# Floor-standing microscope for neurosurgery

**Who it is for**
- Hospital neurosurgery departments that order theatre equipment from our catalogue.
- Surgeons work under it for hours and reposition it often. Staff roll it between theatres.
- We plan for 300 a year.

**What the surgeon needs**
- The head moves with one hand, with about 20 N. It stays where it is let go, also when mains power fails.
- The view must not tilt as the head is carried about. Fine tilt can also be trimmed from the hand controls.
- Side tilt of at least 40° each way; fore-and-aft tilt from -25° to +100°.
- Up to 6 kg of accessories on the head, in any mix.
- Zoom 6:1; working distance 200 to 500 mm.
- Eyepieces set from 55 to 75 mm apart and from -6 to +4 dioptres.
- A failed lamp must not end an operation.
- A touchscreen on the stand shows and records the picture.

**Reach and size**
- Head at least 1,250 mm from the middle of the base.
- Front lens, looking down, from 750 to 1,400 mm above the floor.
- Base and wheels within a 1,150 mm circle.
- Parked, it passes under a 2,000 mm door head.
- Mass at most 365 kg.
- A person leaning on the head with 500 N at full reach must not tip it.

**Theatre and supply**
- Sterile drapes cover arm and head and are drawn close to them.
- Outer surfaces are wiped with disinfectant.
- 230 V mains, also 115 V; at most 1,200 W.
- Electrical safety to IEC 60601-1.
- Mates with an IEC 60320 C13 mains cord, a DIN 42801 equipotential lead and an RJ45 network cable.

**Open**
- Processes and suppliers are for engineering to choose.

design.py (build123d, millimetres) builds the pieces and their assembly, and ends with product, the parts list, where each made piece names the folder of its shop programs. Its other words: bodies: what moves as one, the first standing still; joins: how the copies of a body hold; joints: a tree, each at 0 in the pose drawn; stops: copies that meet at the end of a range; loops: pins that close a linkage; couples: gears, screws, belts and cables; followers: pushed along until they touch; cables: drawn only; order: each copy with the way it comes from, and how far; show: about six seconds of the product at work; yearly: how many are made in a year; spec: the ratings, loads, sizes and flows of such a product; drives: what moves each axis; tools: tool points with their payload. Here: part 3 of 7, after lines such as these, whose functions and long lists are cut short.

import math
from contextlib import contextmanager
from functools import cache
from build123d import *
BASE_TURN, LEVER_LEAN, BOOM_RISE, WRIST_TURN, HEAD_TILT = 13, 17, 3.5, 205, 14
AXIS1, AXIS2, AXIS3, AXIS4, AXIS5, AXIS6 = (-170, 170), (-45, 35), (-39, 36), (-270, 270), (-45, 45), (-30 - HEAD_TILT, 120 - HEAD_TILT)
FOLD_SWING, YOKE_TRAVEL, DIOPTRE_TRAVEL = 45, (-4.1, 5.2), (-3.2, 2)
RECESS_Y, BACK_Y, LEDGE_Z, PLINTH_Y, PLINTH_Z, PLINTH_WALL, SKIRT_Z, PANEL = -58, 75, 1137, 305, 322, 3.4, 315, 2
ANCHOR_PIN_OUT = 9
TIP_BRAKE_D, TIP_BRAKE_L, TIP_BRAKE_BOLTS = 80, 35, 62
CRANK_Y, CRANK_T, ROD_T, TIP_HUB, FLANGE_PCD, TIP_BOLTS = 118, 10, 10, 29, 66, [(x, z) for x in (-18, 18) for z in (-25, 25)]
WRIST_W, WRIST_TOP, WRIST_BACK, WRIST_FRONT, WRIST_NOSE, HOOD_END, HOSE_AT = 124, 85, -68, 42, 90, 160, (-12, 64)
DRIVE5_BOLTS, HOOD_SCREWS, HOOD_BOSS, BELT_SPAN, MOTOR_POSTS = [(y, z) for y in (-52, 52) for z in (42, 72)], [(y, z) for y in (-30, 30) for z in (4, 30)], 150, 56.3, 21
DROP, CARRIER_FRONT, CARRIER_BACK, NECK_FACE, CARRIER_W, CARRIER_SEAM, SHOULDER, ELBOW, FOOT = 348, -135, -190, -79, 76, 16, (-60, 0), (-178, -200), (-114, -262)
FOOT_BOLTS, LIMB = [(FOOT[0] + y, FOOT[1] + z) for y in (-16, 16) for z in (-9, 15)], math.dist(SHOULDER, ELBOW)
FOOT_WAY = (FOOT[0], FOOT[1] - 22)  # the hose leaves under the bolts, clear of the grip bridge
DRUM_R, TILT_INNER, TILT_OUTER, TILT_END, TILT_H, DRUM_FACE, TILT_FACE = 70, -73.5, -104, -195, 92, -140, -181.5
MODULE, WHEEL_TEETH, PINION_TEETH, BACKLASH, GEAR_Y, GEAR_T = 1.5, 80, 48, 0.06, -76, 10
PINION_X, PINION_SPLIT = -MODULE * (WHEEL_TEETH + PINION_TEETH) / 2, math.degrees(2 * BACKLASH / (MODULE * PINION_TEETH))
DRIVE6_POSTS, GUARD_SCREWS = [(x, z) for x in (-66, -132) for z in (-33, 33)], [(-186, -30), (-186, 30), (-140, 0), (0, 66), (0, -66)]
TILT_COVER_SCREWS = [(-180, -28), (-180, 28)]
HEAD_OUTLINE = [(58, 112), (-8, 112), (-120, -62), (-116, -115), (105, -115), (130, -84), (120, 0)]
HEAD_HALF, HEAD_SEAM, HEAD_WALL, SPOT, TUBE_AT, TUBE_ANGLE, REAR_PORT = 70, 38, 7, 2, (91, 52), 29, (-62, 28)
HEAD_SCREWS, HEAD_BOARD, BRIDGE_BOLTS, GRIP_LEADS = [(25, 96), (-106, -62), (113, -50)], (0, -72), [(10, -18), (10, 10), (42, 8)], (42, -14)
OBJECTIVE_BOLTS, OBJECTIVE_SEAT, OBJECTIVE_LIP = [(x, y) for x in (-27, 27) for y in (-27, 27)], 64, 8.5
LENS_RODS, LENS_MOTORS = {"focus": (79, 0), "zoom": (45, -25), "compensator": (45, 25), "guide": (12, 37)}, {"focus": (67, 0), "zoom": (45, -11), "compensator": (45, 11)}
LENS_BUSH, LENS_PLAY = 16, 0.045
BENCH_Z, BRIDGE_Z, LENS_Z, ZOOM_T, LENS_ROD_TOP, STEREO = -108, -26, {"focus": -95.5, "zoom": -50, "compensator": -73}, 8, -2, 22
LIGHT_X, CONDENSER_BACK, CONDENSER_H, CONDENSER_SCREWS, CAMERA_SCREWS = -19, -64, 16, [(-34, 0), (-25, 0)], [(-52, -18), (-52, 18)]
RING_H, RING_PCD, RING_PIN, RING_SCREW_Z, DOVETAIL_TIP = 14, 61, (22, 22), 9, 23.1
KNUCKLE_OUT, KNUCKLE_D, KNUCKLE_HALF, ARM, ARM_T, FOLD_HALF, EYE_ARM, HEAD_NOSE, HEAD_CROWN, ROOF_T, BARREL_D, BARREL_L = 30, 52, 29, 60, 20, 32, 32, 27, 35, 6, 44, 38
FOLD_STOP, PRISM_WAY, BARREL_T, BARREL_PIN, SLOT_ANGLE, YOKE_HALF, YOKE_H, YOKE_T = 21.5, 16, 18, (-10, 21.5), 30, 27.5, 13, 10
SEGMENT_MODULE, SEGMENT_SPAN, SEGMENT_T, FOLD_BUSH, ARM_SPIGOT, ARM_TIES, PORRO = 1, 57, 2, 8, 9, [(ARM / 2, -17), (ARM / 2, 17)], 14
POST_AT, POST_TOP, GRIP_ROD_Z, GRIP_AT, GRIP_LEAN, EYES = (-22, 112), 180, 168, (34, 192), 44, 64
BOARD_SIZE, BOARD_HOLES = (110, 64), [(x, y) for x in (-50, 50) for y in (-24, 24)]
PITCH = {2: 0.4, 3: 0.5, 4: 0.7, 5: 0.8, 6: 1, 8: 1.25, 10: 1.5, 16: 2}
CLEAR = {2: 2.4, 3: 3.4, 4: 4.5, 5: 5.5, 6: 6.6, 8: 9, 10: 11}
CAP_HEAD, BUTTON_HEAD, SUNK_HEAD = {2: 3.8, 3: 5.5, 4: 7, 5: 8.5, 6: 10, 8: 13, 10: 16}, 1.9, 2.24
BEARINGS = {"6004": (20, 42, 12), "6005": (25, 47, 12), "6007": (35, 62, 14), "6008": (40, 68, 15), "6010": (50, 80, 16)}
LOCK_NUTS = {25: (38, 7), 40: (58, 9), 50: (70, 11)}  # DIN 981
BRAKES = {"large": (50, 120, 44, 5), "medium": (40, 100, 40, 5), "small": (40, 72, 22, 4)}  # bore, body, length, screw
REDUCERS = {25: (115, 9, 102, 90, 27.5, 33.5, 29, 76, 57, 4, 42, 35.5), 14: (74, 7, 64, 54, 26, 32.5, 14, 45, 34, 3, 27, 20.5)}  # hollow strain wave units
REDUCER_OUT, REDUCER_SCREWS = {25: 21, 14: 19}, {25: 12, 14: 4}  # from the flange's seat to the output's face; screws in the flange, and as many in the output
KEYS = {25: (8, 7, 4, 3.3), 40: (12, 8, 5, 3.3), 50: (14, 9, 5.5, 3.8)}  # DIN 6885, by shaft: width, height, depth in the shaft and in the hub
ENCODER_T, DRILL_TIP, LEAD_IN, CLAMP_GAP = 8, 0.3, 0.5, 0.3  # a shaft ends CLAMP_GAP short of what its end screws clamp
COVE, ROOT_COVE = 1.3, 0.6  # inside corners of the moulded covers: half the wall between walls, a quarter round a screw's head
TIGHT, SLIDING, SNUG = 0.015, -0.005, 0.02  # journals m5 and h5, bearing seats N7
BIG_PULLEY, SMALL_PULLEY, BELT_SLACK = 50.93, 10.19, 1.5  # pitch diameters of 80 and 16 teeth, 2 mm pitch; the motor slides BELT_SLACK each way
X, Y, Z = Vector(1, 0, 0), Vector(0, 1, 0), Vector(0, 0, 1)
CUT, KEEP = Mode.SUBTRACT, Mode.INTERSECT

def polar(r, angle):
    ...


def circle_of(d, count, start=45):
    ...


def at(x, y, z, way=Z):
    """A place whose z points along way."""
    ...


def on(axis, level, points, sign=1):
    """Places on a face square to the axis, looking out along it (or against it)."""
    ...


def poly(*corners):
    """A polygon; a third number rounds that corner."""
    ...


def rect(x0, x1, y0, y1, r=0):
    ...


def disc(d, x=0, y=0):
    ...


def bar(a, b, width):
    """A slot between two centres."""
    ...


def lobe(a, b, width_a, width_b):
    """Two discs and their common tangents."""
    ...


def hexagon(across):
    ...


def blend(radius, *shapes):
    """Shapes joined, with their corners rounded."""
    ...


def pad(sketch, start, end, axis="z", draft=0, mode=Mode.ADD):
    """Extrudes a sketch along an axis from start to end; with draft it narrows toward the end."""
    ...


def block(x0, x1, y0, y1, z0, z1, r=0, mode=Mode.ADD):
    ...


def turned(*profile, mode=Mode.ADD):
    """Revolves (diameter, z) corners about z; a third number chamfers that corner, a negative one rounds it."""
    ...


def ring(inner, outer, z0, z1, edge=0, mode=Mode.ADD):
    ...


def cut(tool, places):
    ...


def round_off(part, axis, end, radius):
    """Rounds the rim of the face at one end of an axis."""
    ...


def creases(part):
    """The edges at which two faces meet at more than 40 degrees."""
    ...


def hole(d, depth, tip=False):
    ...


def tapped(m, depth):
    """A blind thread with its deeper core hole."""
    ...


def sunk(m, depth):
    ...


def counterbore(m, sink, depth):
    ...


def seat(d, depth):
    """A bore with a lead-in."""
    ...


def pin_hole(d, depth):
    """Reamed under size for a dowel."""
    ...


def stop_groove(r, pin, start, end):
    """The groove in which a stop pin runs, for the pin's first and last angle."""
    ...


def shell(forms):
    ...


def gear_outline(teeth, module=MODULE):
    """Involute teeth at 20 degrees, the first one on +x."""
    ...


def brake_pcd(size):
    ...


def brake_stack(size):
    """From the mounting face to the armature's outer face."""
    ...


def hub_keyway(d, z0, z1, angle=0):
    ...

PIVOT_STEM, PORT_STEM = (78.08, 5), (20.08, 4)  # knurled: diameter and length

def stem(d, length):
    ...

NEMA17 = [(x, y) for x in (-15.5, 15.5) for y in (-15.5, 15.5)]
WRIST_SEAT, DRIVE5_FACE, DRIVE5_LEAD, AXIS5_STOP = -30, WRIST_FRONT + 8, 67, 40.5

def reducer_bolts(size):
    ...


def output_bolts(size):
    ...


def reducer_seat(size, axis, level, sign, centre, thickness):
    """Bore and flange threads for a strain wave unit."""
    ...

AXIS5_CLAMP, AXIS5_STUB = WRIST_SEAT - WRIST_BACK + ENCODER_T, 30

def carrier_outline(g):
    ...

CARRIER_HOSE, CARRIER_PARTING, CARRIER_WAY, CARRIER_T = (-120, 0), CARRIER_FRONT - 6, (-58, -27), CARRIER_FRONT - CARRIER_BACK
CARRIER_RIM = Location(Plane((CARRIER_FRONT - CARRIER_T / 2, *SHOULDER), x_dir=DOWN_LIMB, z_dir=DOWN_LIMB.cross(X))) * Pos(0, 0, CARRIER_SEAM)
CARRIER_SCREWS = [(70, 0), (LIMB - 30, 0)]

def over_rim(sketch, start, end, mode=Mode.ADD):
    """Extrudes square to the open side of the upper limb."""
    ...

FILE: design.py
@cache
def carrier_casting():
    with BuildPart() as p:
        pad(carrier_outline(0), CARRIER_PARTING, CARRIER_BACK, "x", 1)
        round_off(p, "x", 0, 6)
        pad(carrier_outline(0), CARRIER_PARTING, CARRIER_FRONT + 2, "x", 1)
        pad(bar((0, 0), CARRIER_WAY, 62), CARRIER_PARTING, NECK_FACE - 18, "x", 1)
        pad(disc(86), NECK_FACE - 20, NECK_FACE + 2, "x", 1)
        over_rim(rect(-60, LIMB + 60, -40, 40), SPOT, 40, CUT)
    with BuildPart() as core:
        pad(carrier_outline(6), CARRIER_BACK + 6, CARRIER_PARTING, "x")
        fillet(core.edges().filter_by(Plane.YZ), 3)
        pad(disc(66, *FOOT), CARRIER_PARTING - 6, CARRIER_PARTING, "x", mode=CUT)
        pad(disc(44), CARRIER_FRONT + 2, NECK_FACE + 20, "x")
        pad(bar((0, 0), CARRIER_WAY, 48), CARRIER_FRONT, NECK_FACE - 25, "x")
        pad(disc(32, *CARRIER_WAY), CARRIER_PARTING - 1, CARRIER_FRONT + 1, "x")
        for x, y in CARRIER_SCREWS:
            over_rim(disc(12, x, y), -CARRIER_W, SPOT, CUT)
        over_rim(rect(-22, LIMB + 22, 7 - CARRIER_T / 2, CARRIER_T / 2 - 7, 3), SPOT, 34)
    return p.part, core.part


def neck_core():
    """Fills the undercut behind the neck's flange."""
    with BuildPart() as p:
        pad(disc(110), CARRIER_PARTING, NECK_FACE - 20, "x", 2)
    return p.part


def make_carrier_arm():
    with BuildPart() as p:
        shell(carrier_casting())
        block(NECK_FACE, NECK_FACE + 3, -50, 50, -50, 50, mode=CUT)
        block(CARRIER_FRONT, CARRIER_FRONT + 3, -230, -60, -320, FOOT[1] + 32, mode=CUT)
        over_rim(rect(-60, LIMB + 60, -40, 40), 0, 3, CUT)
        cut(tapped(6, 12), on("x", NECK_FACE, circle_of(FLANGE_PCD, 6, 0)))
        cut(hole(6, 12), on("x", CARRIER_FRONT, FOOT_BOLTS))
        cut(hole(16, 12), on("x", CARRIER_FRONT, [FOOT_WAY]))
        cut(hole(22, 24), on("y", 32, [CARRIER_HOSE]))
        cut(tapped(4, 10), [CARRIER_RIM * Pos(*spot) for spot in CARRIER_SCREWS])
    return p.part


def carrier_cover_forms():
    """z = 0 on the rim, x down the limb."""
    forms = []
    for g in (0, 2.5):
        with BuildPart() as p:
            pad(rect(-60, LIMB + 60, g - CARRIER_T / 2, CARRIER_T / 2 - g), 0, CARRIER_W / 2, draft=3)
            pad(bar((0, -CARRIER_SEAM), (LIMB, -CARRIER_SEAM), CARRIER_W - 2 * g), -CARRIER_T, CARRIER_T, "y", mode=KEEP)
            fillet([e for e in p.edges() if e.center().Z > 1 and abs(e.center().Y) > 1], 9 - g)
            for x, y in CARRIER_SCREWS:
                pad(disc(9 + 2 * g, x, y), CARRIER_W / 2 - CARRIER_SEAM, 2.5 - g, draft=1, mode=CUT)
            rims = [e for e in creases(p.part) if e.geom_type == GeomType.CIRCLE and e.is_closed]
            if g:
                fillet([e for e in rims if e.center().Z > 3], COVE)
                for x, y in CARRIER_SCREWS:
                    pad(disc(CLEAR[4], x, y), 0, 3)
            else:
                fillet([e for e in rims if e.center().Z < 3], ROOT_COVE)
        forms.append(p.part)
    return forms


def make_carrier_cover():
    with BuildPart() as p:
        shell(carrier_cover_forms())
    return p.part


# ---------------------------------------------------------------- axis 6, drawn as (x, z) from it
def tilt_outline(g):
    return blend(0, disc(2 * (DRUM_R - g)), rect(TILT_END + g, 0, g - TILT_H / 2, TILT_H / 2 - g, 12 - g))


RING_SEAT, GEAR_ROOM, EAR, AXIS6_STOP, BRAKE6_PCD, TILT_ENCODER_T, SPIGOT = -94, -88, 16, 52, 68, 5, 4
EAR_BOLTS = [(y, z + DROP) for y, z in FOOT_BOLTS]


@cache
def tilt_housing_casting():
    with BuildPart() as p:
        pad(tilt_outline(0), TILT_INNER + 2, TILT_OUTER - 2, "y", 1.5)
        pad(rect(CARRIER_FRONT - 3, CARRIER_FRONT + EAR, 30, FOOT[1] + DROP + 28, 5), TILT_INNER + 2, TILT_OUTER - 2, "y", 1)
        pad(rect(CARRIER_FRONT - 2.4, CARRIER_FRONT + EAR - 0.6, TILT_H / 2 + 6, FOOT[1] + DROP + 27.4, 4), TILT_OUTER - 1, FOOT[0] - 26, "y", 1)
    with BuildPart() as core:
        pad(disc(66), TILT_INNER + 22, TILT_OUTER - 22, "y")
    return p.part, core.part


def gear_room():
    return blend(12, disc(MODULE * (WHEEL_TEETH + 2) + 2), disc(MODULE * (PINION_TEETH + 2) + 3, PINION_X))


def make_tilt_housing():
    with BuildPart() as p:
        shell(tilt_housing_casting())
        block(-200, 80, TILT_INNER, TILT_INNER + 3, -80, 130, mode=CUT)
        pad(tilt_outline(-4), TILT_OUTER - 3, TILT_OUTER, "y", mode=CUT)
        block(CARRIER_FRONT - 4, CARRIER_FRONT, -150, -70, TILT_H / 2, 130, mode=CUT)
        pad(gear_room(), TILT_INNER, GEAR_ROOM, "y", mode=CUT)
        cut(seat(95, RING_SEAT - TILT_OUTER), [at(0, TILT_OUTER, 0, -Y)])
        cut(hole(4, 6), on("y", RING_SEAT, circle_of(83, 8, 22.5), -1))
        cut(seat(60, 20), [at(PINION_X, TILT_OUTER, 0, -Y)])
        cut(sunk(3, 16), on("y", GEAR_ROOM, [(PINION_X + x, z) for x, z in circle_of(BRAKE6_PCD, 4)]))
        pad(stop_groove(AXIS6_STOP, 6, -HEAD_TILT - AXIS6[1], -HEAD_TILT - AXIS6[0]), GEAR_ROOM, GEAR_ROOM - 5.5, "y", mode=CUT)
        cut(tapped(4, 7), on("y", TILT_OUTER, DRIVE6_POSTS + TILT_COVER_SCREWS, -1))
        cut(tapped(3, 6), on("y", TILT_INNER, GUARD_SCREWS))
        cut(sunk(6, EAR), on("x", CARRIER_FRONT + EAR, EAR_BOLTS))
        cut(hole(16, EAR + 1), [at(CARRIER_FRONT, FOOT_WAY[0], FOOT_WAY[1] + DROP, -X)])
    return p.part


def make_gear_guard():
    with BuildPart() as p:
        pad(tilt_outline(0), TILT_INNER, TILT_INNER + 1.5, "y")
        cut(hole(60, 1.5), [at(0, TILT_INNER + 1.5, 0, Y)])
        cut(hole(CLEAR[3], 1.5), on("y", TILT_INNER + 1.5, GUARD_SCREWS))
    return p.part


def make_tilt_wheel():
    """z = 0 on the head's side, pointing outward; one spigot centres it in the bearing, the other the head on it."""
    z, end = -GEAR_Y - HEAD_HALF, -RING_SEAT - HEAD_HALF
    with BuildPart() as p:
        turned((28, -SPIGOT, 0.5), (34.98, -SPIGOT, 0.5), (34.98, 0), (56, 0, 0.5), (56, end, 0.5), (34.98, end), (34.98, end + SPIGOT, 0.5), (28, end + SPIGOT, 0.5))
        pad(gear_outline(WHEEL_TEETH) - disc(50), z, z + GEAR_T)
        cut(hole(CLEAR[4], end), on("z", end, circle_of(45, 8, 0)))
        cut(hole(20, GEAR_T), on("z", z + GEAR_T, circle_of(82, 8, 22.5)))
        cut(pin_hole(6, GEAR_T), [at(AXIS6_STOP, 0, z + GEAR_T)])
    return p.part


def make_tilt_pinion():
    """One of two halves. They are turned against each other in their screws' holes until one bears on each flank of the wheel, and then clamped."""
    with BuildPart() as p:
        pad(gear_outline(PINION_TEETH), 0, GEAR_T / 2)
        cut(hole(16, GEAR_T), [at(0, 0, GEAR_T)])  # on the spigot of the brake's hub
        cut(hole(CLEAR[4], GEAR_T), on("z", GEAR_T, circle_of(30, 4)))
    return p.part


TILT_BRAKE_L = 26
DRIVE6_SEAT = GEAR_Y - GEAR_T - TILT_BRAKE_L - REDUCER_OUT[14]
MOTOR6_X = PINION_X - BELT_SPAN


def make_tilt_drive_plate():
    face = DRIVE6_SEAT - 6
    with BuildPart() as p:
        pad(rect(MOTOR6_X - 22, PINION_X + 38, -39, 39, 6), face, DRIVE6_SEAT, "y")
        reducer_seat(14, "y", DRIVE6_SEAT, 1, (PINION_X, 0), 6)
        pad(bar((MOTOR6_X - BELT_SLACK, 0), (MOTOR6_X + BELT_SLACK, 0), 33), face, DRIVE6_SEAT, "y", mode=CUT)
        cut(hole(CLEAR[4], 6), on("y", DRIVE6_SEAT, DRIVE6_POSTS))
        cut(hole(4, 6), on("y", DRIVE6_SEAT, [(MOTOR6_X, s * MOTOR_POSTS) for s in (-1, 1)]))
    return p.part


DRUM_INLET = Rot(0, -40, 0) * Pos(0, -124, DRUM_R)


def tilt_cover_forms():
    forms = []
    for g in (0, 2.5):
        with BuildPart() as box:
            pad(rect(TILT_END + g, -50 - g, g - TILT_H / 2 + 1, TILT_H / 2 - 1 - g, 12 - g), TILT_OUTER, TILT_FACE + g, "y", 1)
            round_off(box, "y", 0, 8 - g)
        with BuildPart() as p:
            pad(disc(2 * (DRUM_R - 1 - g)), TILT_OUTER, DRUM_FACE + g, "y", 3)
            round_off(p, "y", 0, 6 - g)
            add(box.part)
            if not g:
                fillet([e for e in creases(p.part) if e.center().Y < TILT_OUTER - 1], COVE)
            else:
                pad(disc(20), DRUM_FACE, DRUM_FACE + 5, "y")
                add([hole(CLEAR[4], 5).moved(place) for place in on("y", TILT_FACE, TILT_COVER_SCREWS, -1)])
        forms.append(p.part)
    return forms


def make_tilt_cover():
    with BuildPart() as p:
        shell(tilt_cover_forms())
        cut(hole(18, 6), [DRUM_INLET])
    return p.part


# ---------------------------------------------------------------- head: x toward the surgeon, y to his right
def head_outline(g):
    with BuildSketch() as s:
        add(poly(*HEAD_OUTLINE))
        if g:
            offset(amount=-g, kind=Kind.INTERSECTION)
        fillet(s.vertices(), 12 - g)
    return s.sketch


TUBE_SEAT = Pos(TUBE_AT[0], 0, TUBE_AT[1]) * Rot(0, 90 - TUBE_ANGLE, 0) * Pos(0, 0, -SPOT)
REAR_SEAT_PLACE = Pos(REAR_PORT[0], 0, REAR_PORT[1]) * Rot(0, -57.2, 0) * Pos(0, 0, -SPOT)
HEAD_TOP, HEAD_BOTTOM, HEAD_WEB = HEAD_OUTLINE[0][1] - SPOT, HEAD_OUTLINE[3][1] + SPOT, 12 - HEAD_HALF
FAR_FACET = at(88, 2 - HEAD_HALF, -40, (1, -1, -0.3))
FRONT_LEAN = 6.8
FRONT_FIELD = Pos(125, 0, -42) * Rot(0, 90 - FRONT_LEAN, 0) * Pos(0, 0, -SPOT)
HEAD_BOARD_POSTS = [(HEAD_BOARD[0] + x, HEAD_BOARD[1] + z) for x, z in BOARD_HOLES]


@cache
def head_body_casting():
    with BuildPart() as p:
        pad(head_outline(0), HEAD_SEAM + 4, 2 - HEAD_HALF, "y", 1)
        round_off(p, "y", 0, 8)
        pad(disc(60), 4 - HEAD_HALF, -HEAD_HALF - 2, "y", 3)
        for x0, x1, z0, z1 in ((0, 48, HEAD_TOP - 2, HEAD_TOP + 3.6), (-100, 80, HEAD_BOTTOM - 3.6, HEAD_BOTTOM + 2)):
            pad(rect(x0, x1, z0, z1), HEAD_SEAM + 4, HEAD_WEB + 8, "y", 1)  # machining stock
        split(bisect_by=Plane(FAR_FACET), keep=Keep.BOTTOM)
    with BuildPart() as core:
        pad(head_outline(HEAD_WALL), HEAD_SEAM + 22, HEAD_WEB, "y")
        round_off(core, "y", 0, 3)
        split(bisect_by=Plane(FAR_FACET * Pos(0, 0, -HEAD_WALL)), keep=Keep.BOTTOM)
        pad(disc(56), HEAD_WEB + 2, HEAD_WEB, "y", mode=CUT)  # machining stock under the screws' heads
        pad(disc(28), HEAD_WEB + 2, -HEAD_HALF - 20, "y")
        for x, z in HEAD_SCREWS:
            pad(bar((x, z), (1.08 * x, 1.08 * z), 16), HEAD_SEAM + 4, HEAD_WEB, "y", mode=CUT)
    return p.part, core.part


def make_head_body():
    with BuildPart() as p:
        shell(head_body_casting())
        block(-130, 140, HEAD_SEAM, HEAD_SEAM + 5, -120, 120, mode=CUT)
        block(-40, 40, -HEAD_HALF - 3, -HEAD_HALF, -40, 40, mode=CUT)
        block(-20, 70, -80, 50, HEAD_TOP, HEAD_TOP + 5, mode=CUT)
        block(-130, 120, -80, 50, HEAD_BOTTOM - 5, HEAD_BOTTOM, mode=CUT)
        cut(seat(35, SPIGOT + 0.5), [at(0, -HEAD_HALF, 0, -Y)])
        pad(disc(58), HEAD_WEB, HEAD_WEB + 3, "y", mode=CUT)
        cut(hole(CLEAR[4], 12), on("y", -HEAD_HALF, circle_of(45, 8, 0), -1))
        cut(tapped(3, 6), on("y", HEAD_WEB, HEAD_BOARD_POSTS))
        cut(tapped(4, 10), on("y", HEAD_SEAM, HEAD_SCREWS))
        cut(hole(OBJECTIVE_SEAT, 5), [at(0, 0, HEAD_BOTTOM, -Z)])
        cut(hole(CLEAR[4], 5), on("z", HEAD_BOTTOM, OBJECTIVE_BOLTS, -1))
        cut(hole(5, 5), on("z", HEAD_TOP, BRIDGE_BOLTS))
        cut(hole(8, 5), on("z", HEAD_TOP, [GRIP_LEADS]))
        extrude((FRONT_FIELD * bar((-8, 0), (8, 0), 44)).faces(), 4, mode=CUT)
        for place in (TUBE_SEAT, REAR_SEAT_PLACE):
            cut(hole(74, 4), [place * Pos(0, 0, 4)])
            cut(hole(40, 6), [place])
            cut(hole(4, 6), [place * Pos(*spot) for spot in circle_of(RING_PCD, 3, 0)])
    return p.part


def facet(a, b, slope):
    """A place on a sloping face of the cover, which leaves the flat side along the line from a to b and falls to its right."""
    along = Vector(b[0] - a[0], 0, b[1] - a[1]).normalized()
    out = Vector(along.Z, 0, -along.X)
    return Location(Plane((a[0], HEAD_HALF, a[1]), x_dir=along, z_dir=Y * math.cos(math.radians(slope)) + out * math.sin(math.radians(slope))))


FACETS = [facet((-105, -62), (62, -115), 22), facet((118, -35), (30, 100), 32)]
KNOB_PLACES = [FACETS[0] * Pos(38, 24, 0), FACETS[0] * Pos(88, 14, 0), at(62, HEAD_HALF, -38, Y), at(-4, HEAD_HALF, 60, Y), at(-52, HEAD_HALF, -22, Y)]


def head_cover_forms():
    forms, height = [], HEAD_HALF - 2.5 - HEAD_SEAM
    with BuildPart() as boss:
        turned((0, 0), (12.4, 0), (13, height, -COVE), (17, height), (17, height + 1), (0, height + 1))
    for g in (0, 2.5):
        with BuildPart() as p:
            pad(head_outline(g), HEAD_SEAM, HEAD_HALF - g, "y", 5)
            pad(rect(-140, 140, HEAD_BOTTOM + g, HEAD_TOP - g), HEAD_SEAM, HEAD_HALF, "y", 2, KEEP)
            for place in FACETS:
                split(bisect_by=Plane(place * Pos(0, 0, -g)), keep=Keep.BOTTOM)
            if g:
                fillet([e for e in creases(p.part) if e.center().Y > HEAD_SEAM + 1], COVE)
            for x, z in HEAD_SCREWS:
                if g:
                    add(boss.part.moved(at(x, HEAD_SEAM, z, Y)), mode=CUT)
                    pad(disc(CLEAR[4], x, z), HEAD_SEAM, HEAD_SEAM + 3, "y")
                else:
                    pad(disc(8.5, x, z), HEAD_HALF, HEAD_SEAM + 2.5, "y", 0.5, CUT)
            if g:
                pad(disc(20), HEAD_HALF - 5, HEAD_HALF, "y")
            else:
                fillet([e for e in creases(p.part) if e.is_closed and e.center().Y < HEAD_SEAM + 3], ROOT_COVE)
        forms.append(p.part)
    return forms


def make_head_cover():
    with BuildPart() as p:
        shell(head_cover_forms())
        cut(hole(7.2, 3), KNOB_PLACES)
    return p.part


def make_port_cap():
    with BuildPart() as p:
        turned((0, 14), (44, 14, 2), (44, 9), (56, 9, 1), (56, 0), *stem(*PORT_STEM), (0, -PORT_STEM[1]))
    return p.part


def knob(d, height):
    """Pressed on the knurled shaft of its encoder, over the nut."""
    with BuildPart() as p:
        turned((0, height), (d - 2, height, -2), (d, 0.4), (12.5, 0.4), (12.5, 3), (5.9, 3), (5.9, 8), (0, 8))
    return p.part


def make_large_knob():
    return knob(28, 12)


def make_small_knob():
    return knob(16, 9.5)


LEVER_KNOB, LEVER_KNOB_TURN = 19, 120


def make_lever_knob():
    with BuildPart() as p:
        pad(lobe((0, 0), (LEVER_KNOB, 0), 16, 7), 0.4, 9.5)
        cut(hole(12.5, 3), [at(0, 0, 0, -Z)])
        cut(hole(5.9, 8), [at(0, 0, 0, -Z)])
    return p.part


def make_objective_ring():
    """z = 0 under the head, pointing down. The objective goes in from above and stands on the lip, in a bed of silicone 0.2 thick."""
    spigot = OBJECTIVE_SEAT - 0.05
    with BuildPart() as p:
        turned((58.4, -4, LEAD_IN), (spigot, -4, 0.5), (spigot, 0), (92, 0), (92, 10, 2), (54, 10), (54, OBJECTIVE_LIP), (58.4, OBJECTIVE_LIP))
        cut(counterbore(4, 5, 10), on("z", 10, OBJECTIVE_BOLTS))
    return p.part


def make_optics_base():
    with BuildPart() as p:
        pad(poly((-35, -35, 5), (52, -35, 5), (86, -8, 5), (86, 8, 5), (52, 35, 5), (20, 44, 5), (4, 44, 5), (-35, 35, 5)), 0, 6)
        cut(hole(56, 6), [at(0, 0, 6)])
        cut(hole(4, 6), on("z", 6, OBJECTIVE_BOLTS))
        cut(pin_hole(6, 6), on("z", 6, LENS_RODS.values()))
    return p.part


def lens_carrier(own, outline, thickness):
    """Slides on a long bush on a rod of its own, close by its actuator's rod; a slot on the guide rod only keeps it from turning."""
    guide = Vector(LENS_RODS["guide"])
    along = (guide - Vector(LENS_RODS[own])).normalized()
    pad(poly(*outline), 0, thickness)
    pad(bar(*[tuple(guide + along * end)[:2] for end in (-1, 1)], 6 + LENS_PLAY), 0, thickness, mode=CUT)
    cut(pin_hole(10, thickness), on("z", thickness, [LENS_RODS[own]]))
    cut(hole(3, thickness), on("z", thickness, [LENS_MOTORS[own]]))


GUIDE_EAR = [(20, 45, 4), (4, 45, 4)]


def make_focus_carrier():
    with BuildPart() as p:
        lens_carrier("focus", [(-31, 31, 26), (-31, -31, 26), (24, -31, 8), (40, -14, 11), (87, -8, 5), (87, 8, 5), (40, 14, 11), *GUIDE_EAR], 10)
        cut(seat(54.1, 8), [at(0, 0, 10)])
        cut(hole(51, 10), [at(0, 0, 10)])
    return p.part


STEREO_PAIR = [(0, -STEREO / 2), (0, STEREO / 2)]


def zoom_carrier(own, lens_d, front):
    """Ends short of the light, which passes behind it."""
    with BuildPart() as p:
        lens_carrier(own, [(-11.5, 23, 6), (-11.5, -23, 6), *front, *GUIDE_EAR], ZOOM_T)
        cut(seat(lens_d + 0.1, ZOOM_T - 1), on("z", ZOOM_T, STEREO_PAIR))
        cut(hole(lens_d - 2, ZOOM_T), on("z", ZOOM_T, STEREO_PAIR))
    return p.part


def make_zoom_carrier():
    return zoom_carrier("zoom", 12, [(38, -33, 6), (53, -33, 6), (53, -4, 6), (20, 20, 11)])


def make_compensator_carrier():
    return zoom_carrier("compensator", 18, [(14, -23, 6), (53, 4, 6), (53, 33, 6)])


LENS_MOTOR_SCREWS = [(x + s * 8, y + s * 8) for x, y in LENS_MOTORS.values() for s in (-1, 1)]


def make_optics_bridge():
    with BuildPart() as p:
        pad(poly((CONDENSER_BACK, -24, 5), (54, -33, 5), (86, -12, 5), (86, 12, 5), (54, 33, 5), (20, 44, 5), (4, 44, 5), (CONDENSER_BACK, 24, 5)), 0, 8)
        cut(pin_hole(6, 8), on("z", 8, LENS_RODS.values()))
        cut(seat(18.1, 6), on("z", 0, STEREO_PAIR, -1))
        cut(hole(16, 8), on("z", 8, STEREO_PAIR))
        cut(hole(5.5, 8), on("z", 8, LENS_MOTORS.values()))
        cut(counterbore(2, 2.5, 8), on("z", 0, LENS_MOTOR_SCREWS, -1))
        cut(hole(CLEAR[3], 8), on("z", 8, CAMERA_SCREWS + CONDENSER_SCREWS))
    return p.part


def ring_screws(r):
    """Radial, between the ring's bolts: the thumb screw, then two set screws."""
    return [at(*polar(r, angle), RING_SCREW_Z, (*polar(1, angle), 0)) for angle in (180, 60, 300)]


def make_tube_ring():
    with BuildPart() as p:
        turned((40, 0), (72, 0, 0.5), (72, RING_H, 1), (50, RING_H, LEAD_IN), (50, 2.5), (40, 2.5))
        cut(counterbore(4, 7, RING_H), on("z", RING_H, circle_of(RING_PCD, 3, 0)))
        cut(hole(4, 12), ring_screws(36))
        cut(hole(3 - SNUG / 2, RING_H), on("z", RING_H, [RING_PIN]))
    return p.part


DOVETAIL = [(42, 0), (42, -2), (49.9, -9), (49.9, -11, 0.5), (0, -11)]  # ring dovetail: the cone points of three screws stand behind it and draw it onto the ring's face
DOVETAIL_SCREWS = [(-14, 0), (14, 0)]


def make_tube_dovetail():
    with BuildPart() as p:
        turned((0, 0), *DOVETAIL)
        cut(seat(16.1, 3), on("z", -11, STEREO_PAIR, -1))
        cut(hole(15, 11), on("z", 0, STEREO_PAIR))
        cut(sunk(4, 11), on("z", -11, DOVETAIL_SCREWS, -1))
    return p.part


def make_rear_cap():
    with BuildPart() as p:
        turned((0, 4), (56, 4, 1), (56, 0), *DOVETAIL)
    return p.part


# The binocular tube is drawn with x level toward the eyepieces, from the middle of the ring's face. Each beam goes, still parallel, through a window into the knuckle, out through the
# tube lens in the hollow pivot, along the arm, back into the tube head, forward through the barrel's pivot and through a Porro prism, which erects the image, to its eyepiece.
# Gear segments keep the arms halfway between knuckle and tube head, so the second hinge takes back the roll that the first gives the image.
# From the tube lens to the eyepiece's shoulder are 232, of which 166 are glass of n 1.57: 171.7 in air, so the image of the f 170 lens lies 1.7 inside the shoulder, in the field stop
STUB_ANGLE, FIELD_STOP = TUBE_ANGLE - HEAD_TILT, -1.7

ARM_RISE, TUBE_STUB, KNUCKLE = STUB_ANGLE / 2, Rot(0, 90 - STUB_ANGLE, 0), polar(KNUCKLE_OUT, STUB_ANGLE)
FOLD, FOLD_TRAVEL = (KNUCKLE[0] + polar(ARM, ARM_RISE)[0], KNUCKLE[1] + polar(ARM, ARM_RISE)[1]), (ARM_RISE - FOLD_SWING, ARM_RISE + FOLD_SWING)
TUBE_FACE, TUBE_TOP, SEGMENT_TEETH = FOLD[0] + HEAD_NOSE, FOLD[1] + HEAD_CROWN, ARM // SEGMENT_MODULE
HEAD_SEGMENT = 180 + 180 / SEGMENT_TEETH  # looks back, with a gap where the knuckle's has a tooth


def fold_pivot(centre, angle):
    """The prisms' bore, the bushes' seats, and the threads for two gear segments that look toward angle."""
    cut(hole(20, 2 * KNUCKLE_HALF), on("y", KNUCKLE_HALF, [centre]))
    for s in (-1, 1):
        cut(seat(30, FOLD_BUSH - SEGMENT_T), on("y", s * KNUCKLE_HALF, [centre], s))
        cut(tapped(3, 7), on("y", s * KNUCKLE_HALF, [(centre[0] + x, centre[1] + z) for x, z in circle_of(2 * FOLD_STOP, 2, angle + 90)], s))


def make_tube_knuckle():
    """z = 0 on the ring's face, pointing out of it."""
    with BuildPart() as p:
        pad(disc(KNUCKLE_D, 0, KNUCKLE_OUT) + rect(-KNUCKLE_D / 2, KNUCKLE_D / 2, 0, KNUCKLE_OUT), -KNUCKLE_HALF, KNUCKLE_HALF, "y")
        fold_pivot((0, KNUCKLE_OUT), 90)
        cut(hole(15, KNUCKLE_OUT - 4), on("z", 0, STEREO_PAIR, -1))
        cut(tapped(4, 10), on("z", 0, DOVETAIL_SCREWS, -1))
        cut(hole(3.1, 4, True), on("z", 0, [RING_PIN], -1))
    return p.part


def fold_segment(rim):
    """Sits on the bush; the arm's stop pin runs in its slot."""
    side = [polar(ARM, SEGMENT_SPAN), polar(ARM / 2 - 1.3 * SEGMENT_MODULE, SEGMENT_SPAN), polar(KNUCKLE_D / 2 - 0.1, 80)]
    with BuildPart() as p:
        pad(rim & (disc(KNUCKLE_D) + poly(*side, *[(x, -y) for x, y in side[::-1]])), 0, SEGMENT_T)
        pad(stop_groove(FOLD_STOP, 4, 180 - FOLD_SWING, 180 + FOLD_SWING), 0, SEGMENT_T, mode=CUT)
        cut(hole(30.06, SEGMENT_T), [at(0, 0, SEGMENT_T)])
        cut(sunk(3, SEGMENT_T), on("z", SEGMENT_T, circle_of(2 * FOLD_STOP, 2, 90)))
    return p.part


def make_fold_segment():
    return fold_segment(gear_outline(SEGMENT_TEETH, SEGMENT_MODULE))


ARM_EDGE, TUBE_LENS_T = 6, 6


def make_tube_arm():
    """z = 0 is its inner face, and the knuckle's pivot the origin."""
    with BuildPart() as p:
        pad(bar((0, 0), (ARM, 0), KNUCKLE_D), 0, ARM_T)
        round_off(p, "z", -1, ARM_EDGE)
        pad(disc(25.97) + disc(25.97, ARM, 0), 0, -ARM_SPIGOT)
        cut(hole(PRISM_WAY, KNUCKLE_D / 2 + ARM + 9, True), [at(ARM + KNUCKLE_D / 2, 0, ARM_T / 2, X)])
        cut(hole(15, ARM_SPIGOT + ARM_T / 2 - 2), on("z", -ARM_SPIGOT, [(0, 0), (ARM, 0)], -1))
        cut(hole(16.1, TUBE_LENS_T), [at(0, 0, -ARM_SPIGOT, -Z)])
        cut(counterbore(3, 6, ARM_T), on("z", ARM_T, ARM_TIES))
        cut(pin_hole(4, 8), [at(-FOLD_STOP, 0, 0, -Z)])
    return p.part


def make_arm_tie():
    """Two of them draw the arms onto the friction springs."""
    with BuildPart() as p:
        ring(0, 6, -FOLD_HALF, FOLD_HALF, 0.3)
        cut(tapped(3, 8), [at(0, 0, s * FOLD_HALF, Z * s) for s in (-1, 1)])
    return p.part


EYE_ANGLE = math.degrees(math.acos((EYES - STEREO) / 2 / EYE_ARM))
PIN_Y, PIN_Z, _ = Vector(BARREL_PIN).rotate(Axis.Z, -EYE_ANGLE) + Vector(STEREO / 2, FOLD[1])
SPINDLE_X, YOKE_Z = TUBE_FACE - YOKE_T / 2, PIN_Z - 7
ROOF_SCREWS, KEEPER_POST, KEEPER_SCREWS = [(FOLD[0] + 7, y) for y in (-21, 21)], (0, FOLD[1] - 20), [(y, TUBE_TOP + ROOF_T / 2) for y in (-10, 10)]


def make_tube_head():
    (x, z), half = FOLD, KNUCKLE_HALF
    with BuildSketch() as side:
        add(disc(KNUCKLE_D, x, z) + poly((x - 5, z), (x - 5, TUBE_TOP), (TUBE_FACE, TUBE_TOP), (TUBE_FACE, z - KNUCKLE_D / 2), (x, z - KNUCKLE_D / 2)))
        fillet(side.vertices().sort_by_distance((x - 5, z + KNUCKLE_D / 2, 0))[0], 9)
    with BuildPart() as p:
        pad(side.sketch, -half, half, "y")
        pad(rect(-YOKE_HALF - 0.05, YOKE_HALF + 0.05, YOKE_Z + YOKE_TRAVEL[0], YOKE_Z + YOKE_H + YOKE_TRAVEL[1], 2), TUBE_FACE - YOKE_T - 0.1, TUBE_FACE, "x", mode=CUT)
        fold_pivot(FOLD, HEAD_SEGMENT)
        for y in (-STEREO / 2, STEREO / 2):
            cut(seat(18, 12.5), [at(TUBE_FACE, y, z, X)])
            cut(hole(15, HEAD_NOSE - 4), [at(TUBE_FACE, y, z, X)])
        cut(hole(6.1, TUBE_TOP - YOKE_Z), [at(SPINDLE_X, 0, TUBE_TOP)])
        cut(tapped(4, 9), on("z", TUBE_TOP, ROOF_SCREWS))
        cut(tapped(3, 6), on("x", TUBE_FACE, [KEEPER_POST]))
    return p.part


def make_tube_roof():
    """Reaches over the barrels, and holds the spindle's collar down."""
    side = [(FOLD[0] - 5, KNUCKLE_HALF), (TUBE_FACE, KNUCKLE_HALF), (TUBE_FACE + BARREL_T, 22, 8)]
    with BuildPart() as p:
        pad(poly(*side, *[(x, -y, *r) for x, y, *r in side[::-1]]), TUBE_TOP, TUBE_TOP + ROOF_T)
        cut(hole(10.5, 2.1), [at(SPINDLE_X, 0, TUBE_TOP, -Z)])
        cut(hole(6.1, ROOF_T), [at(SPINDLE_X, 0, TUBE_TOP, -Z)])
        cut(sunk(4, ROOF_T), on("z", TUBE_TOP + ROOF_T, ROOF_SCREWS))
        cut(tapped(3, 7), on("x", TUBE_FACE + BARREL_T, KEEPER_SCREWS))
    return p.part


PORRO_FLOOR, LID_Z, BARREL_PLAY = 2, 2 + PORRO, 0.25


def porro_outline(side, g=0):
    """The beam comes in at the origin and leaves at EYE_ARM, after four reflections."""
    a = PORRO / 2 + g
    corners = [(-a, -a), (-a, a - 0.6 * g), (a - 1.4 * g, PORRO + a), (EYE_ARM - a + 1.4 * g, PORRO + a), (EYE_ARM + a, a - 0.6 * g), (EYE_ARM + a, -a)]
    return poly(*[(x, side * y, 4) for x, y in corners])


def barrel_outline(side):
    rounds = [((0, 0), STEREO - 0.4), ((EYE_ARM, 0), BARREL_D), ((26, side * 12.5), 24), ((BARREL_PIN[0], side * BARREL_PIN[1]), 10)]
    return poly(*[centre for centre, _ in rounds]) + [lobe(a, b, d_a, d_b) for (a, d_a), (b, d_b) in zip(rounds, rounds[1:] + rounds[:1])]


def lid_screws(side):
    return [(EYE_ARM + x, side * y) for x, y in (polar(18.3, angle) for angle in (-110, 25))]


def eye_barrel(side):
    """Swings about its beam, the z axis; z = 0 on the tube head's face."""
    with BuildPart() as p:
        pad(barrel_outline(side), 0, LID_Z)
        pad(disc(17.97), 0, -12)
        pad(porro_outline(side, 0.1), PORRO_FLOOR, LID_Z, mode=CUT)
        cut(hole(13, 12 + PORRO_FLOOR), [at(0, 0, -12, -Z)])
        cut(sunk(3, LID_Z), on("z", 0, lid_screws(side), -1))
        cut(pin_hole(4, 8), [at(BARREL_PIN[0], side * BARREL_PIN[1], 0, -Z)])
    return p.part


def make_eye_barrel():
    return eye_barrel(1)


def make_left_eye_barrel():
    return eye_barrel(-1)


def barrel_lid(side):
    """Shuts the prism in and carries the eyepiece."""
    with BuildPart() as p:
        pad(barrel_outline(side), LID_Z, BARREL_T - BARREL_PLAY)
        pad(disc(BARREL_D, EYE_ARM, 0), LID_Z, BARREL_L)
        cut(seat(30.2, 20.5), [at(EYE_ARM, 0, BARREL_L)])  # 30 mm eyepiece sleeve
        cut(hole(16, BARREL_L - LID_Z), [at(EYE_ARM, 0, BARREL_L)])
        cut(tapped(3, 10), on("z", LID_Z, lid_screws(side), -1))
    return p.part


def make_barrel_lid():
    return barrel_lid(1)


def make_left_barrel_lid():
    return barrel_lid(-1)


def make_eye_yoke():
    """Rises on the spindle; its slanting slots swing both barrels alike."""
    with BuildPart() as p:
        pad(rect(-YOKE_HALF, YOKE_HALF, YOKE_Z, YOKE_Z + YOKE_H, 2.5), TUBE_FACE - YOKE_T, TUBE_FACE - 0.1, "x")
        for s in (-1, 1):
            ends = [(s * (PIN_Y + y), PIN_Z + z) for y, z in (polar(-7.2, SLOT_ANGLE), polar(4.5, SLOT_ANGLE))]
            pad(bar(*ends, 4.06), TUBE_FACE - 5, TUBE_FACE, "x", mode=CUT)
        cut(hole(6, YOKE_H), [at(SPINDLE_X, 0, YOKE_Z + YOKE_H)])
    return p.part


SPINDLE_END, SPINDLE_THREAD = YOKE_Z + YOKE_TRAVEL[0] + 0.5 - TUBE_TOP, YOKE_Z + YOKE_H + YOKE_TRAVEL[1] - TUBE_TOP


def make_eye_spindle():
    """z = 0 under its collar."""
    with BuildPart() as p:
        turned((0, SPINDLE_END), (6, SPINDLE_END, 0.6), (6, 0), (10, 0), (10, 2), (6.05, 2), (6.05, ROOF_T + 8, 0.5), (0, ROOF_T + 8))
    return p.part


def make_barrel_keeper():
    """Hangs from the roof between the eyepieces, and keeps both barrels in."""
    side = [(14, TUBE_TOP + ROOF_T, 2), (14, FOLD[1] - 2, 3), (4, KEEPER_POST[1] + 5, 3), (4, KEEPER_POST[1] - 4, 3)]
    with BuildPart() as p:
        pad(poly(*side, *[(-y, z, r) for y, z, r in side[::-1]]), 0, PANEL, "x")
        cut(hole(CLEAR[3], PANEL), on("x", PANEL, [KEEPER_POST, *KEEPER_SCREWS]))
    return p.part


def make_eye_knob():
    with BuildPart() as p:
        turned((0, 10), (42, 10, -2), (44, 0), (6, 0), (6, 7.8), (0, 7.8))
    return p.part


EYE_GROOVE, DIOPTRE_GROOVE = (27, -12, -9.3), (32.7, 21.2, 23.3)  # for O-rings 26 x 2 and 32 x 1.5
DIOPTRE_D, DIOPTRE_PITCH, SLEEVE_THREAD, RING_THREAD, SLEEVE_END, EYE_LENS_Z = 34, 1.5, (17, 7), (10.4, 16), 26, FIELD_STOP + 16


def make_eyepiece():
    """The sleeve, with the field stop; z = 0 on its shoulder."""
    (d, z0, z1), (start, end), core = EYE_GROOVE, SLEEVE_THREAD, DIOPTRE_D - 1.6
    with BuildPart() as p:
        turned((24, -20), (29.9, -20, 0.8), (29.9, 0), (40, 0, 0.5), (40, SLEEVE_END, 1), (35.1, SLEEVE_END, LEAD_IN), (35.1, start), (DIOPTRE_D, start), (DIOPTRE_D, end), (core, end), (core, end - 3),
               (24, end - 3), (24, FIELD_STOP + 0.5), (18, FIELD_STOP + 0.5), (18, FIELD_STOP - 0.5), (24, FIELD_STOP - 0.5))
        ring(d, 32, z0, z1, mode=CUT)
    return p.part


def make_dioptre_ring():
    """Screws the eye lens to and from the field stop; its O-ring holds the setting."""
    (d, z0, z1), (start, end), shoulder = DIOPTRE_GROOVE, RING_THREAD, SLEEVE_END - DIOPTRE_TRAVEL[0]
    with BuildPart() as p:
        turned((26, start), (DIOPTRE_D, start, 0.8), (DIOPTRE_D, end), (31.6, end), (31.6, end + 4.3), (35, end + 4.3), (35, shoulder), (38, shoulder), (38, 40, 1), (34, 40), (34, 52, 1),
               (28.1, 52, LEAD_IN), (28.1, EYE_LENS_Z), (26, EYE_LENS_Z))
        ring(d, 36, z0, z1, mode=CUT)
    return p.part


def make_grip_bridge():
    x, y = POST_AT
    with BuildPart() as p:
        side = [(50, 30, 30), (x + 8, y + 16, 14), (x - 21, y + 6, 13), (4, 30, 30)]
        pad(poly(*side, *[(a, -b, r) for a, b, r in side[::-1]]), HEAD_TOP, HEAD_TOP + 12)
        cut(counterbore(5, 5, 12), on("z", HEAD_TOP + 12, BRIDGE_BOLTS))
        cut(hole(6, 12), on("z", HEAD_TOP + 12, [(x, -y), (x, y)]))
        cut(hole(8, 12), on("z", HEAD_TOP + 12, [GRIP_LEADS]))
    return p.part


POST_HEIGHT, GRIP_ROD, GRIP_ROD_D = POST_TOP - HEAD_TOP - 12, (-12, 84), 12


def make_grip_post():
    """Its clamp lever's stud draws it onto the bridge."""
    with BuildPart() as p:
        turned((6.2, 0), (26, 0, 1), (26, 22), (24, 26), (24, POST_HEIGHT, 1), (6.2, POST_HEIGHT))
        cut(hole(GRIP_ROD_D + 0.03, 26), [at(13, 0, GRIP_ROD_Z - HEAD_TOP - 12, X)])
    return p.part


def make_grip_rod():
    """Runs right through the post, and the clamp lever's stud through it."""
    with BuildPart() as p:
        ring(0, GRIP_ROD_D, *GRIP_ROD)
        cut(hole(6.2, GRIP_ROD_D), [at(GRIP_ROD_D / 2, 0, 0, X)])
    return p.part


GRIP_ROWS = [(0, 0, 9, 8), (-5, 1, 17, 15), (-18, 3, 23, 19), (-48, 6, 24, 20), (-82, 8, 21, 18), (-118, 5, 22, 18), (-146, -2, 18, 15), (-158, -6, 12, 10), (-162, -7, 6, 5)]  # z, x, half depth, half width
GRIP_PLACE = Pos(GRIP_AT[0], 0, GRIP_AT[1]) * Rot(0, -GRIP_LEAN, 0)
KEYPAD_X, BRAKE_KEYS = 20, (-62, -76)
KEYPAD_LEAD = [(-30, 0, 12), (KEYPAD_X, 0, -22)]


def make_grip():
    with BuildPart() as p:
        for rows, wall, mode in ((GRIP_ROWS, 0, Mode.ADD), (GRIP_ROWS[4:7], 4, CUT)):
            for z, x, deep, wide in rows:
                with BuildSketch(Plane.XY.offset(z)):
                    with Locations((x, 0)):
                        Ellipse(deep - wall, wide - wall)
            loft(mode=mode)
        for z, x in ((-94, -23), (-113, -25.5), (-132, -28)):
            pad(disc(24, x, z), -30, 30, "y", mode=CUT)  # finger grooves
        pad(rect(-12, 12, -88, -16, 8), KEYPAD_X, 40, "x", mode=CUT)
        pad(rect(-8, 8, -86, -52, 4), 0, KEYPAD_X, "x", mode=CUT)
        cut(hole(8.2, 20), on("x", -24, [(0, z) for z in BRAKE_KEYS], -1))
        cut(hole(4, 6), on("x", 1, [(0, z) for z in BRAKE_KEYS]))
        cut(hole(4, 64), [at(*KEYPAD_LEAD[0], Vector(KEYPAD_LEAD[0]) - Vector(KEYPAD_LEAD[1]))])
        cut(hole(GRIP_ROD_D + 0.2, GRIP_ROD[1]), [GRIP_PLACE.inverse() * at(POST_AT[0] + GRIP_ROD[1], 0, GRIP_ROD_Z, X)])
    return p.part


def make_axis_board():
    with BuildPart() as p:
        block(-BOARD_SIZE[0] / 2, BOARD_SIZE[0] / 2, -BOARD_SIZE[1] / 2, BOARD_SIZE[1] / 2, 0, 1.6)
        cut(hole(3.2, 1.6), on("z", 1.6, BOARD_HOLES))
    return p.part


# ---------------------------------------------------------------- bought parts
def thread(d, start, end, male=False, pitch=None):
    return {"male": male, "d": d, "pitch": pitch or PITCH[d], "from": list(start), "to": list(end)}


def threads_in(m, points, z0, z1):
    return [thread(m, (x, y, z0), (x, y, z1)) for x, y in points]


@cache
def plain_ring(inner, outer, z0, z1, edge=0):
    with BuildPart() as p:
        ring(inner, outer, z0, z1, edge)
    return p.part


@cache
def make_screw(kind, m, length):
    shank = [(0, -length), (m, -length, 0.1 * m)]
    with BuildPart() as p:
        if kind == "Cap screw":
            turned(*shank, (m, 0), (CAP_HEAD[m], 0), (CAP_HEAD[m], m, 0.1 * m), (0, m))
        elif kind == "Countersunk screw":
            turned(*shank, (m, (1 - SUNK_HEAD) * m / 2), (SUNK_HEAD * m, 0), (0, 0))
        else:
            turned(*shank, (m, 0), (BUTTON_HEAD * m, 0), (BUTTON_HEAD * m, 0.1 * m), (1.5 * m, 0.38 * m), (0.85 * m, 0.55 * m), (0, 0.55 * m))
        top = {"Cap screw": m, "Countersunk screw": 0}.get(kind, 0.55 * m)
        pad(hexagon((0.8 if kind == "Cap screw" else 0.62) * m), top - 0.4 * m, top, mode=CUT)
    return p.part


@cache
def make_standoff(m, length):
    """Hexagonal, with a stud below and a thread on top."""
    with BuildPart() as p:
        pad(hexagon(CAP_HEAD[m]), 0, length)
        ring(0, m, -1.5 * m, 0)
        cut(hole(m, min(length - 1, 2.5 * m)), [at(0, 0, length)])
    return p.part


@cache
def make_shoulder_screw(d, length, m, thread_length, fit=-0.02):
    with BuildPart() as p:
        turned((0, -thread_length), (m, -thread_length, 0.5), (m, 0), (d + fit, 0), (d + fit, length), (1.6 * d, length), (1.6 * d, length + 5.5, 0.5), (0, length + 5.5))
        pad(hexagon(d / 2), length + 2.5, length + 5.5, mode=CUT)
    return p.part


def make_diamond_pin():
    with BuildPart() as p:
        ring(0, 6 + 0.012, 0, 20, 0.4)
        pad(disc(10) - (disc(6 - 0.01) & poly((3.9, 0), (0, 2.5), (-3.9, 0), (0, -2.5))), 0, ANCHOR_PIN_OUT, mode=CUT)
    return p.part


@cache
def make_key(d, length):
    width, height, _, _ = KEYS[d]
    with BuildPart() as p:
        pad(bar((0, (width - length) / 2), (0, (length - width) / 2), width), 0, height)
    return p.part


@cache
def make_lock_nut(d):
    outer, width = LOCK_NUTS[d]
    with BuildPart() as p:
        turned((d, 0), (outer - 8, 0), (outer, 2), (outer, width, 0.5), (d, width))
        for k in range(4):
            pad(Rot(0, 0, 90 * k) * rect(outer / 2 - 2.5, outer, -3, 3), 0, width, mode=CUT)
    return p.part


def bearing_ring(size, outer):
    bore, outside, width = BEARINGS[size]
    section = outside - bore
    return plain_ring(bore + 0.34 * section, outside, 0, width, 0.5) if outer else plain_ring(bore, bore + 0.34 * section - 0.1, 0, width, 0.5)


TAPER_BORE = 50  # bore
TAPER_OD = 90  # outside diameter
TAPER_T = 21.75  # width in all, back to back
TAPER_B = 20  # width of the inner ring
TAPER_CW = 17  # width of the outer ring
TAPER_RI = 1.5  # inner ring: corner radius at the back, smallest
TAPER_RO = 1.5  # outer ring: corner radius at the back, smallest
TAPER_ROLLER = 9.4  # roller diameter, middle
TAPER_N = 20  # rollers
TAPER_ANGLE = 15.996  # outer raceway from the axis
TAPER_LEAN = 14.12  # roller axis from the shaft's axis
TAPER_APEX = -127.99  # height where the cones meet
TAPER_S = 143.474  # from there to the roller's middle


def make_taper_outer_ring():
    slope = math.tan(math.radians(TAPER_ANGLE))
    with BuildPart() as ring:
        Cylinder(TAPER_OD / 2, TAPER_CW, align=(Align.CENTER, Align.CENTER, Align.MIN))
        fillet(ring.edges().filter_by(GeomType.CIRCLE).sort_by(Axis.Z)[0], TAPER_RO)
        Cone(0.04 - TAPER_APEX * slope, 0.04 + (TAPER_CW - TAPER_APEX) * slope, TAPER_CW, align=(Align.CENTER, Align.CENTER, Align.MIN), mode=Mode.SUBTRACT)
    return ring.part


def make_taper_inner_ring():
    half = math.radians(TAPER_ANGLE - TAPER_LEAN)  # the roller's own taper
    slope = math.tan(math.radians(TAPER_LEAN) - half)
    long = 0.68 * TAPER_B
    low, high = TAPER_T - 0.87 * TAPER_B, TAPER_T - 0.19 * TAPER_B  # the raceway lies between two ribs
    r_low, r_high = (low - TAPER_APEX) * slope + 0.05, (high - TAPER_APEX) * slope + 0.05
    cage = (TAPER_BORE + TAPER_OD) / 4 + 0.2 * TAPER_ROLLER
    flare = 0.41 * TAPER_B * math.tan(math.radians(TAPER_LEAN))
    with BuildPart() as ring:
        with Locations((0, 0, (low + high) / 2)):
            Cone(cage - flare, cage + flare, 0.82 * TAPER_B)
            Cone(cage - flare - 0.12 * TAPER_ROLLER, cage + flare - 0.12 * TAPER_ROLLER, 0.82 * TAPER_B, mode=Mode.SUBTRACT)
        with Locations(*[Rot(0, 0, 360 * k / TAPER_N) * Pos(0, 0, TAPER_APEX) * Rot(0, TAPER_LEAN, 0) * Pos(0, 0, TAPER_S) for k in range(TAPER_N)]):
            Cone((TAPER_S - long / 2) * math.tan(half), (TAPER_S + long / 2) * math.tan(half), long)
        with BuildSketch(Plane.XZ):
            Polygon((TAPER_BORE / 2, TAPER_T - TAPER_B), (r_low + 0.12 * TAPER_ROLLER, TAPER_T - TAPER_B), (r_low + 0.12 * TAPER_ROLLER, low), (r_low, low), (r_high, high),
                    (r_high + 0.35 * TAPER_ROLLER, high), (r_high + 0.35 * TAPER_ROLLER, TAPER_T), (TAPER_BORE / 2, TAPER_T), align=None)
        revolve(axis=Axis.Z)
        fillet(ring.edges().filter_by(GeomType.CIRCLE).group_by(Axis.Z)[-1].sort_by(SortBy.RADIUS)[0], TAPER_RI)
    return ring.part


@cache
def make_encoder_stator(size):
    bore, body, _, m = BRAKES[size]
    with BuildPart() as p:
        ring(bore + 21, body + 22, 0, ENCODER_T, 0.5)
        cut(hole(CLEAR[m], ENCODER_T), on("z", ENCODER_T, circle_of(brake_pcd(size), 4)))
    return p.part


@cache
def make_encoder_rotor(size):
    bore = BRAKES[size][0]
    with BuildPart() as p:
        ring(bore, bore + 8, 0, ENCODER_T)
        ring(bore + 4, bore + 20, 1.5, ENCODER_T - 1)
    return p.part


@cache
def make_brake_magnet(size):
    bore, body, length, m = BRAKES[size]
    with BuildPart() as p:
        turned((bore + 15, ENCODER_T), (body + 22, ENCODER_T), (body + 22, ENCODER_T + 5, 0.5), (body, ENCODER_T + 5), (body, ENCODER_T + length, 0.5), (bore + 15, ENCODER_T + length))
        cut(hole(CLEAR[m], 5), on("z", ENCODER_T + 5, circle_of(brake_pcd(size), 4)))
    return p.part


@cache
def make_brake_armature(size):
    bore, body, _, _ = BRAKES[size]
    top = brake_stack(size)
    with BuildPart() as p:
        turned((bore, ENCODER_T, 0.5), (bore + 14, ENCODER_T), (bore + 14, top - 5), (body - 2, top - 5), (body - 2, top, 0.5), (bore, top, 0.5))
        hub_keyway(bore, ENCODER_T, top)
    return p.part


def make_tip_brake_magnet():
    """z = 0 on the wall of the boom's lug."""
    with BuildPart() as p:
        ring(35, TIP_BRAKE_D, 0, TIP_BRAKE_L - 5, 0.5)
        cut(hole(5, 10), on("z", 0, circle_of(TIP_BRAKE_BOLTS, 4), -1))
    return p.part


def make_tip_brake_armature():
    with BuildPart() as p:
        turned((25, 0, 0.5), (34.9, 0), (34.9, TIP_BRAKE_L - 5), (TIP_BRAKE_D - 2, TIP_BRAKE_L - 5), (TIP_BRAKE_D - 2, TIP_BRAKE_L - 1, 0.5), (34.9, TIP_BRAKE_L - 1), (34.9, TIP_BRAKE_L), (25, TIP_BRAKE_L, 0.5))
        hub_keyway(25, 0, TIP_BRAKE_L)
    return p.part


def make_reducer_housing(size):
    (flange, thick, _, body, depth, _, bore, output, _, m, *_), out = REDUCERS[size], REDUCER_OUT[size]
    with BuildPart() as p:
        turned((bore + 6, -depth), (body, -depth, 0.8), (body, 0), (flange, 0), (flange, thick), (body, thick), (body, out - 1, 0.8), (output + 0.1, out - 1), (output + 0.1, 2), (bore + 6, 2))
        cut(hole(m + 0.5, thick), on("z", thick, reducer_bolts(size)))
    return p.part


def make_reducer_output(size):
    bore, output, _, m = REDUCERS[size][6:10]
    with BuildPart() as p:
        ring(bore + 6, output, 2.05, REDUCER_OUT[size], 0.5)
        cut(hole(m, 1.5 * m), on("z", REDUCER_OUT[size], output_bolts(size)))
    return p.part


def make_reducer_input(size):
    (_, _, _, _, depth, end, bore, _, _, _, hub, pcd), out = REDUCERS[size], REDUCER_OUT[size]
    with BuildPart() as p:
        turned((bore, -end), (hub, -end), (hub, -depth - 0.05), (bore + 5.9, -depth - 0.05), (bore + 5.9, out - 1), (bore, out - 1))
        cut(hole(3, 4.5), on("z", -end, circle_of(pcd, 3, 0), -1))
    return p.part


BRAKE5_COIL, BRAKE5_L, BRAKE6_FLANGE, OUTPUT_SEAT = 32, WRIST_FRONT - REDUCER_OUT[25] - WRIST_SEAT, GEAR_Y - GEAR_T - TILT_OUTER, 6.5
BRAKE5_GAP = 0.5  # running gap between the hub's disc, which the reducer places, and the magnet, which the wrist housing places


def make_tilt_brake_magnet(size):
    """Fixed to the housing. Size 25 stands on the encoder; size 14 is drawn from the reducer's output, and its pilot centres it in the housing."""
    with BuildPart() as p:
        if size == 25:
            ring(60, 94, ENCODER_T, ENCODER_T + BRAKE5_COIL, 0.5)
            cut(counterbore(4, 5, BRAKE5_COIL), on("z", ENCODER_T + BRAKE5_COIL, circle_of(brake_pcd("small"), 4)))
        else:
            face = TILT_BRAKE_L - BRAKE6_FLANGE
            turned((44.1, 1), (76, 1, 0.5), (76, face), (59.98, face), (59.98, face + 14, 0.5), (44.1, face + 14))
            cut(hole(3, face), on("z", face, circle_of(BRAKE6_PCD, 4)))
    return p.part


def make_tilt_brake_armature(size):
    """Screwed to the reducer's output, from which it is drawn: its hub joins that to the shaft or pinion for good, and the brake only grips it."""
    _, output, _, m = REDUCERS[size][6:10]
    with BuildPart() as p:
        if size == 25:
            face, length = BRAKE5_L - ENCODER_T - BRAKE5_COIL, AXIS5_STUB + 1
            turned((25, 0), (output, 0), (output, face - 5), (90, face - 5), (90, face - BRAKE5_GAP), (48, face - BRAKE5_GAP), (48, length, 0.5), (25, length, 0.5))
            hub_keyway(25, 0, length, 45)
        else:
            length = TILT_BRAKE_L
            turned((0, 0), (44, 0), (44, length), (15.99, length), (15.99, length + GEAR_T - 0.5, 0.5), (0, length + GEAR_T - 0.5))
            cut(hole(4, 8), on("z", length, circle_of(30, 4)))
        cut(counterbore(m, length - OUTPUT_SEAT, length), on("z", length, output_bolts(size)))
    return p.part


def make_tilt_encoder(stator):
    """Lies on the crossed roller bearing and shares its holes."""
    with BuildPart() as p:
        ring(*((66, 95) if stator else (30, 65)), 0, TILT_ENCODER_T, 0.3)
        cut(hole(CLEAR[4], TILT_ENCODER_T), on("z", TILT_ENCODER_T, circle_of(83, 8, 22.5) if stator else circle_of(45, 8, 0)))
    return p.part


BELT_W, BELT_LINE, PULLEY_W, PULLEY_GAP = 6, 0.51, 9.5, 6


def pulley(pitch_d, bore, z):
    d = pitch_d - BELT_LINE
    turned((bore, z), (d + 3.5, z), (d + 3.5, z + 1), (d, z + 1), (d, z + PULLEY_W - 1), (d + 3.5, z + PULLEY_W - 1), (d + 3.5, z + PULLEY_W), (bore, z + PULLEY_W))


def make_reducer_pulley(size):
    with BuildPart() as p:
        pulley(BIG_PULLEY, REDUCERS[size][6] - 2, 0)
        cut(counterbore(3, 3.5, PULLEY_W), on("z", PULLEY_W, circle_of(REDUCERS[size][11], 3, 0)))
    return p.part


def make_belt():
    """Round the large pulley at the origin and the small one on +x."""
    with BuildPart() as p:
        for g, mode in ((0.7, Mode.ADD), (0, CUT)):
            pad(lobe((0, 0), (BELT_SPAN, 0), BIG_PULLEY - BELT_LINE + 2 * g, SMALL_PULLEY - BELT_LINE + 2 * g), -BELT_W / 2, BELT_W / 2, mode=mode)
    return p.part


def make_servo_case():
    with BuildPart() as p:
        turned((0, -50), (32, -50, 1), (32, -38), (31, -38), (31, -37), (32, -37), (32, 0, 0.5), (4.05, 0), (4.05, -30), (0, -30))
        cut(hole(3, 6), on("z", 0, circle_of(22, 2, 0)))
    return p.part


def make_servo_shaft():
    with BuildPart() as p:
        ring(0, 4, -29.95, PULLEY_GAP)
        pulley(SMALL_PULLEY, 0, PULLEY_GAP)
    return p.part


LEAD_SCREW, LEAD = 260, 1.5


def make_stepper_case():
    with BuildPart() as p:
        pad(poly(*[(x * a, y * b) for x, y in ((1, 1), (-1, 1), (-1, -1), (1, -1)) for a, b in ((21, 17), (17, 21))[::x * y]]), -48, 0)
        ring(0, 22, 0, 2)
        cut(hole(8.05, 42), [at(0, 0, 2)])
        cut(hole(3, 5), on("z", 0, NEMA17))
    return p.part
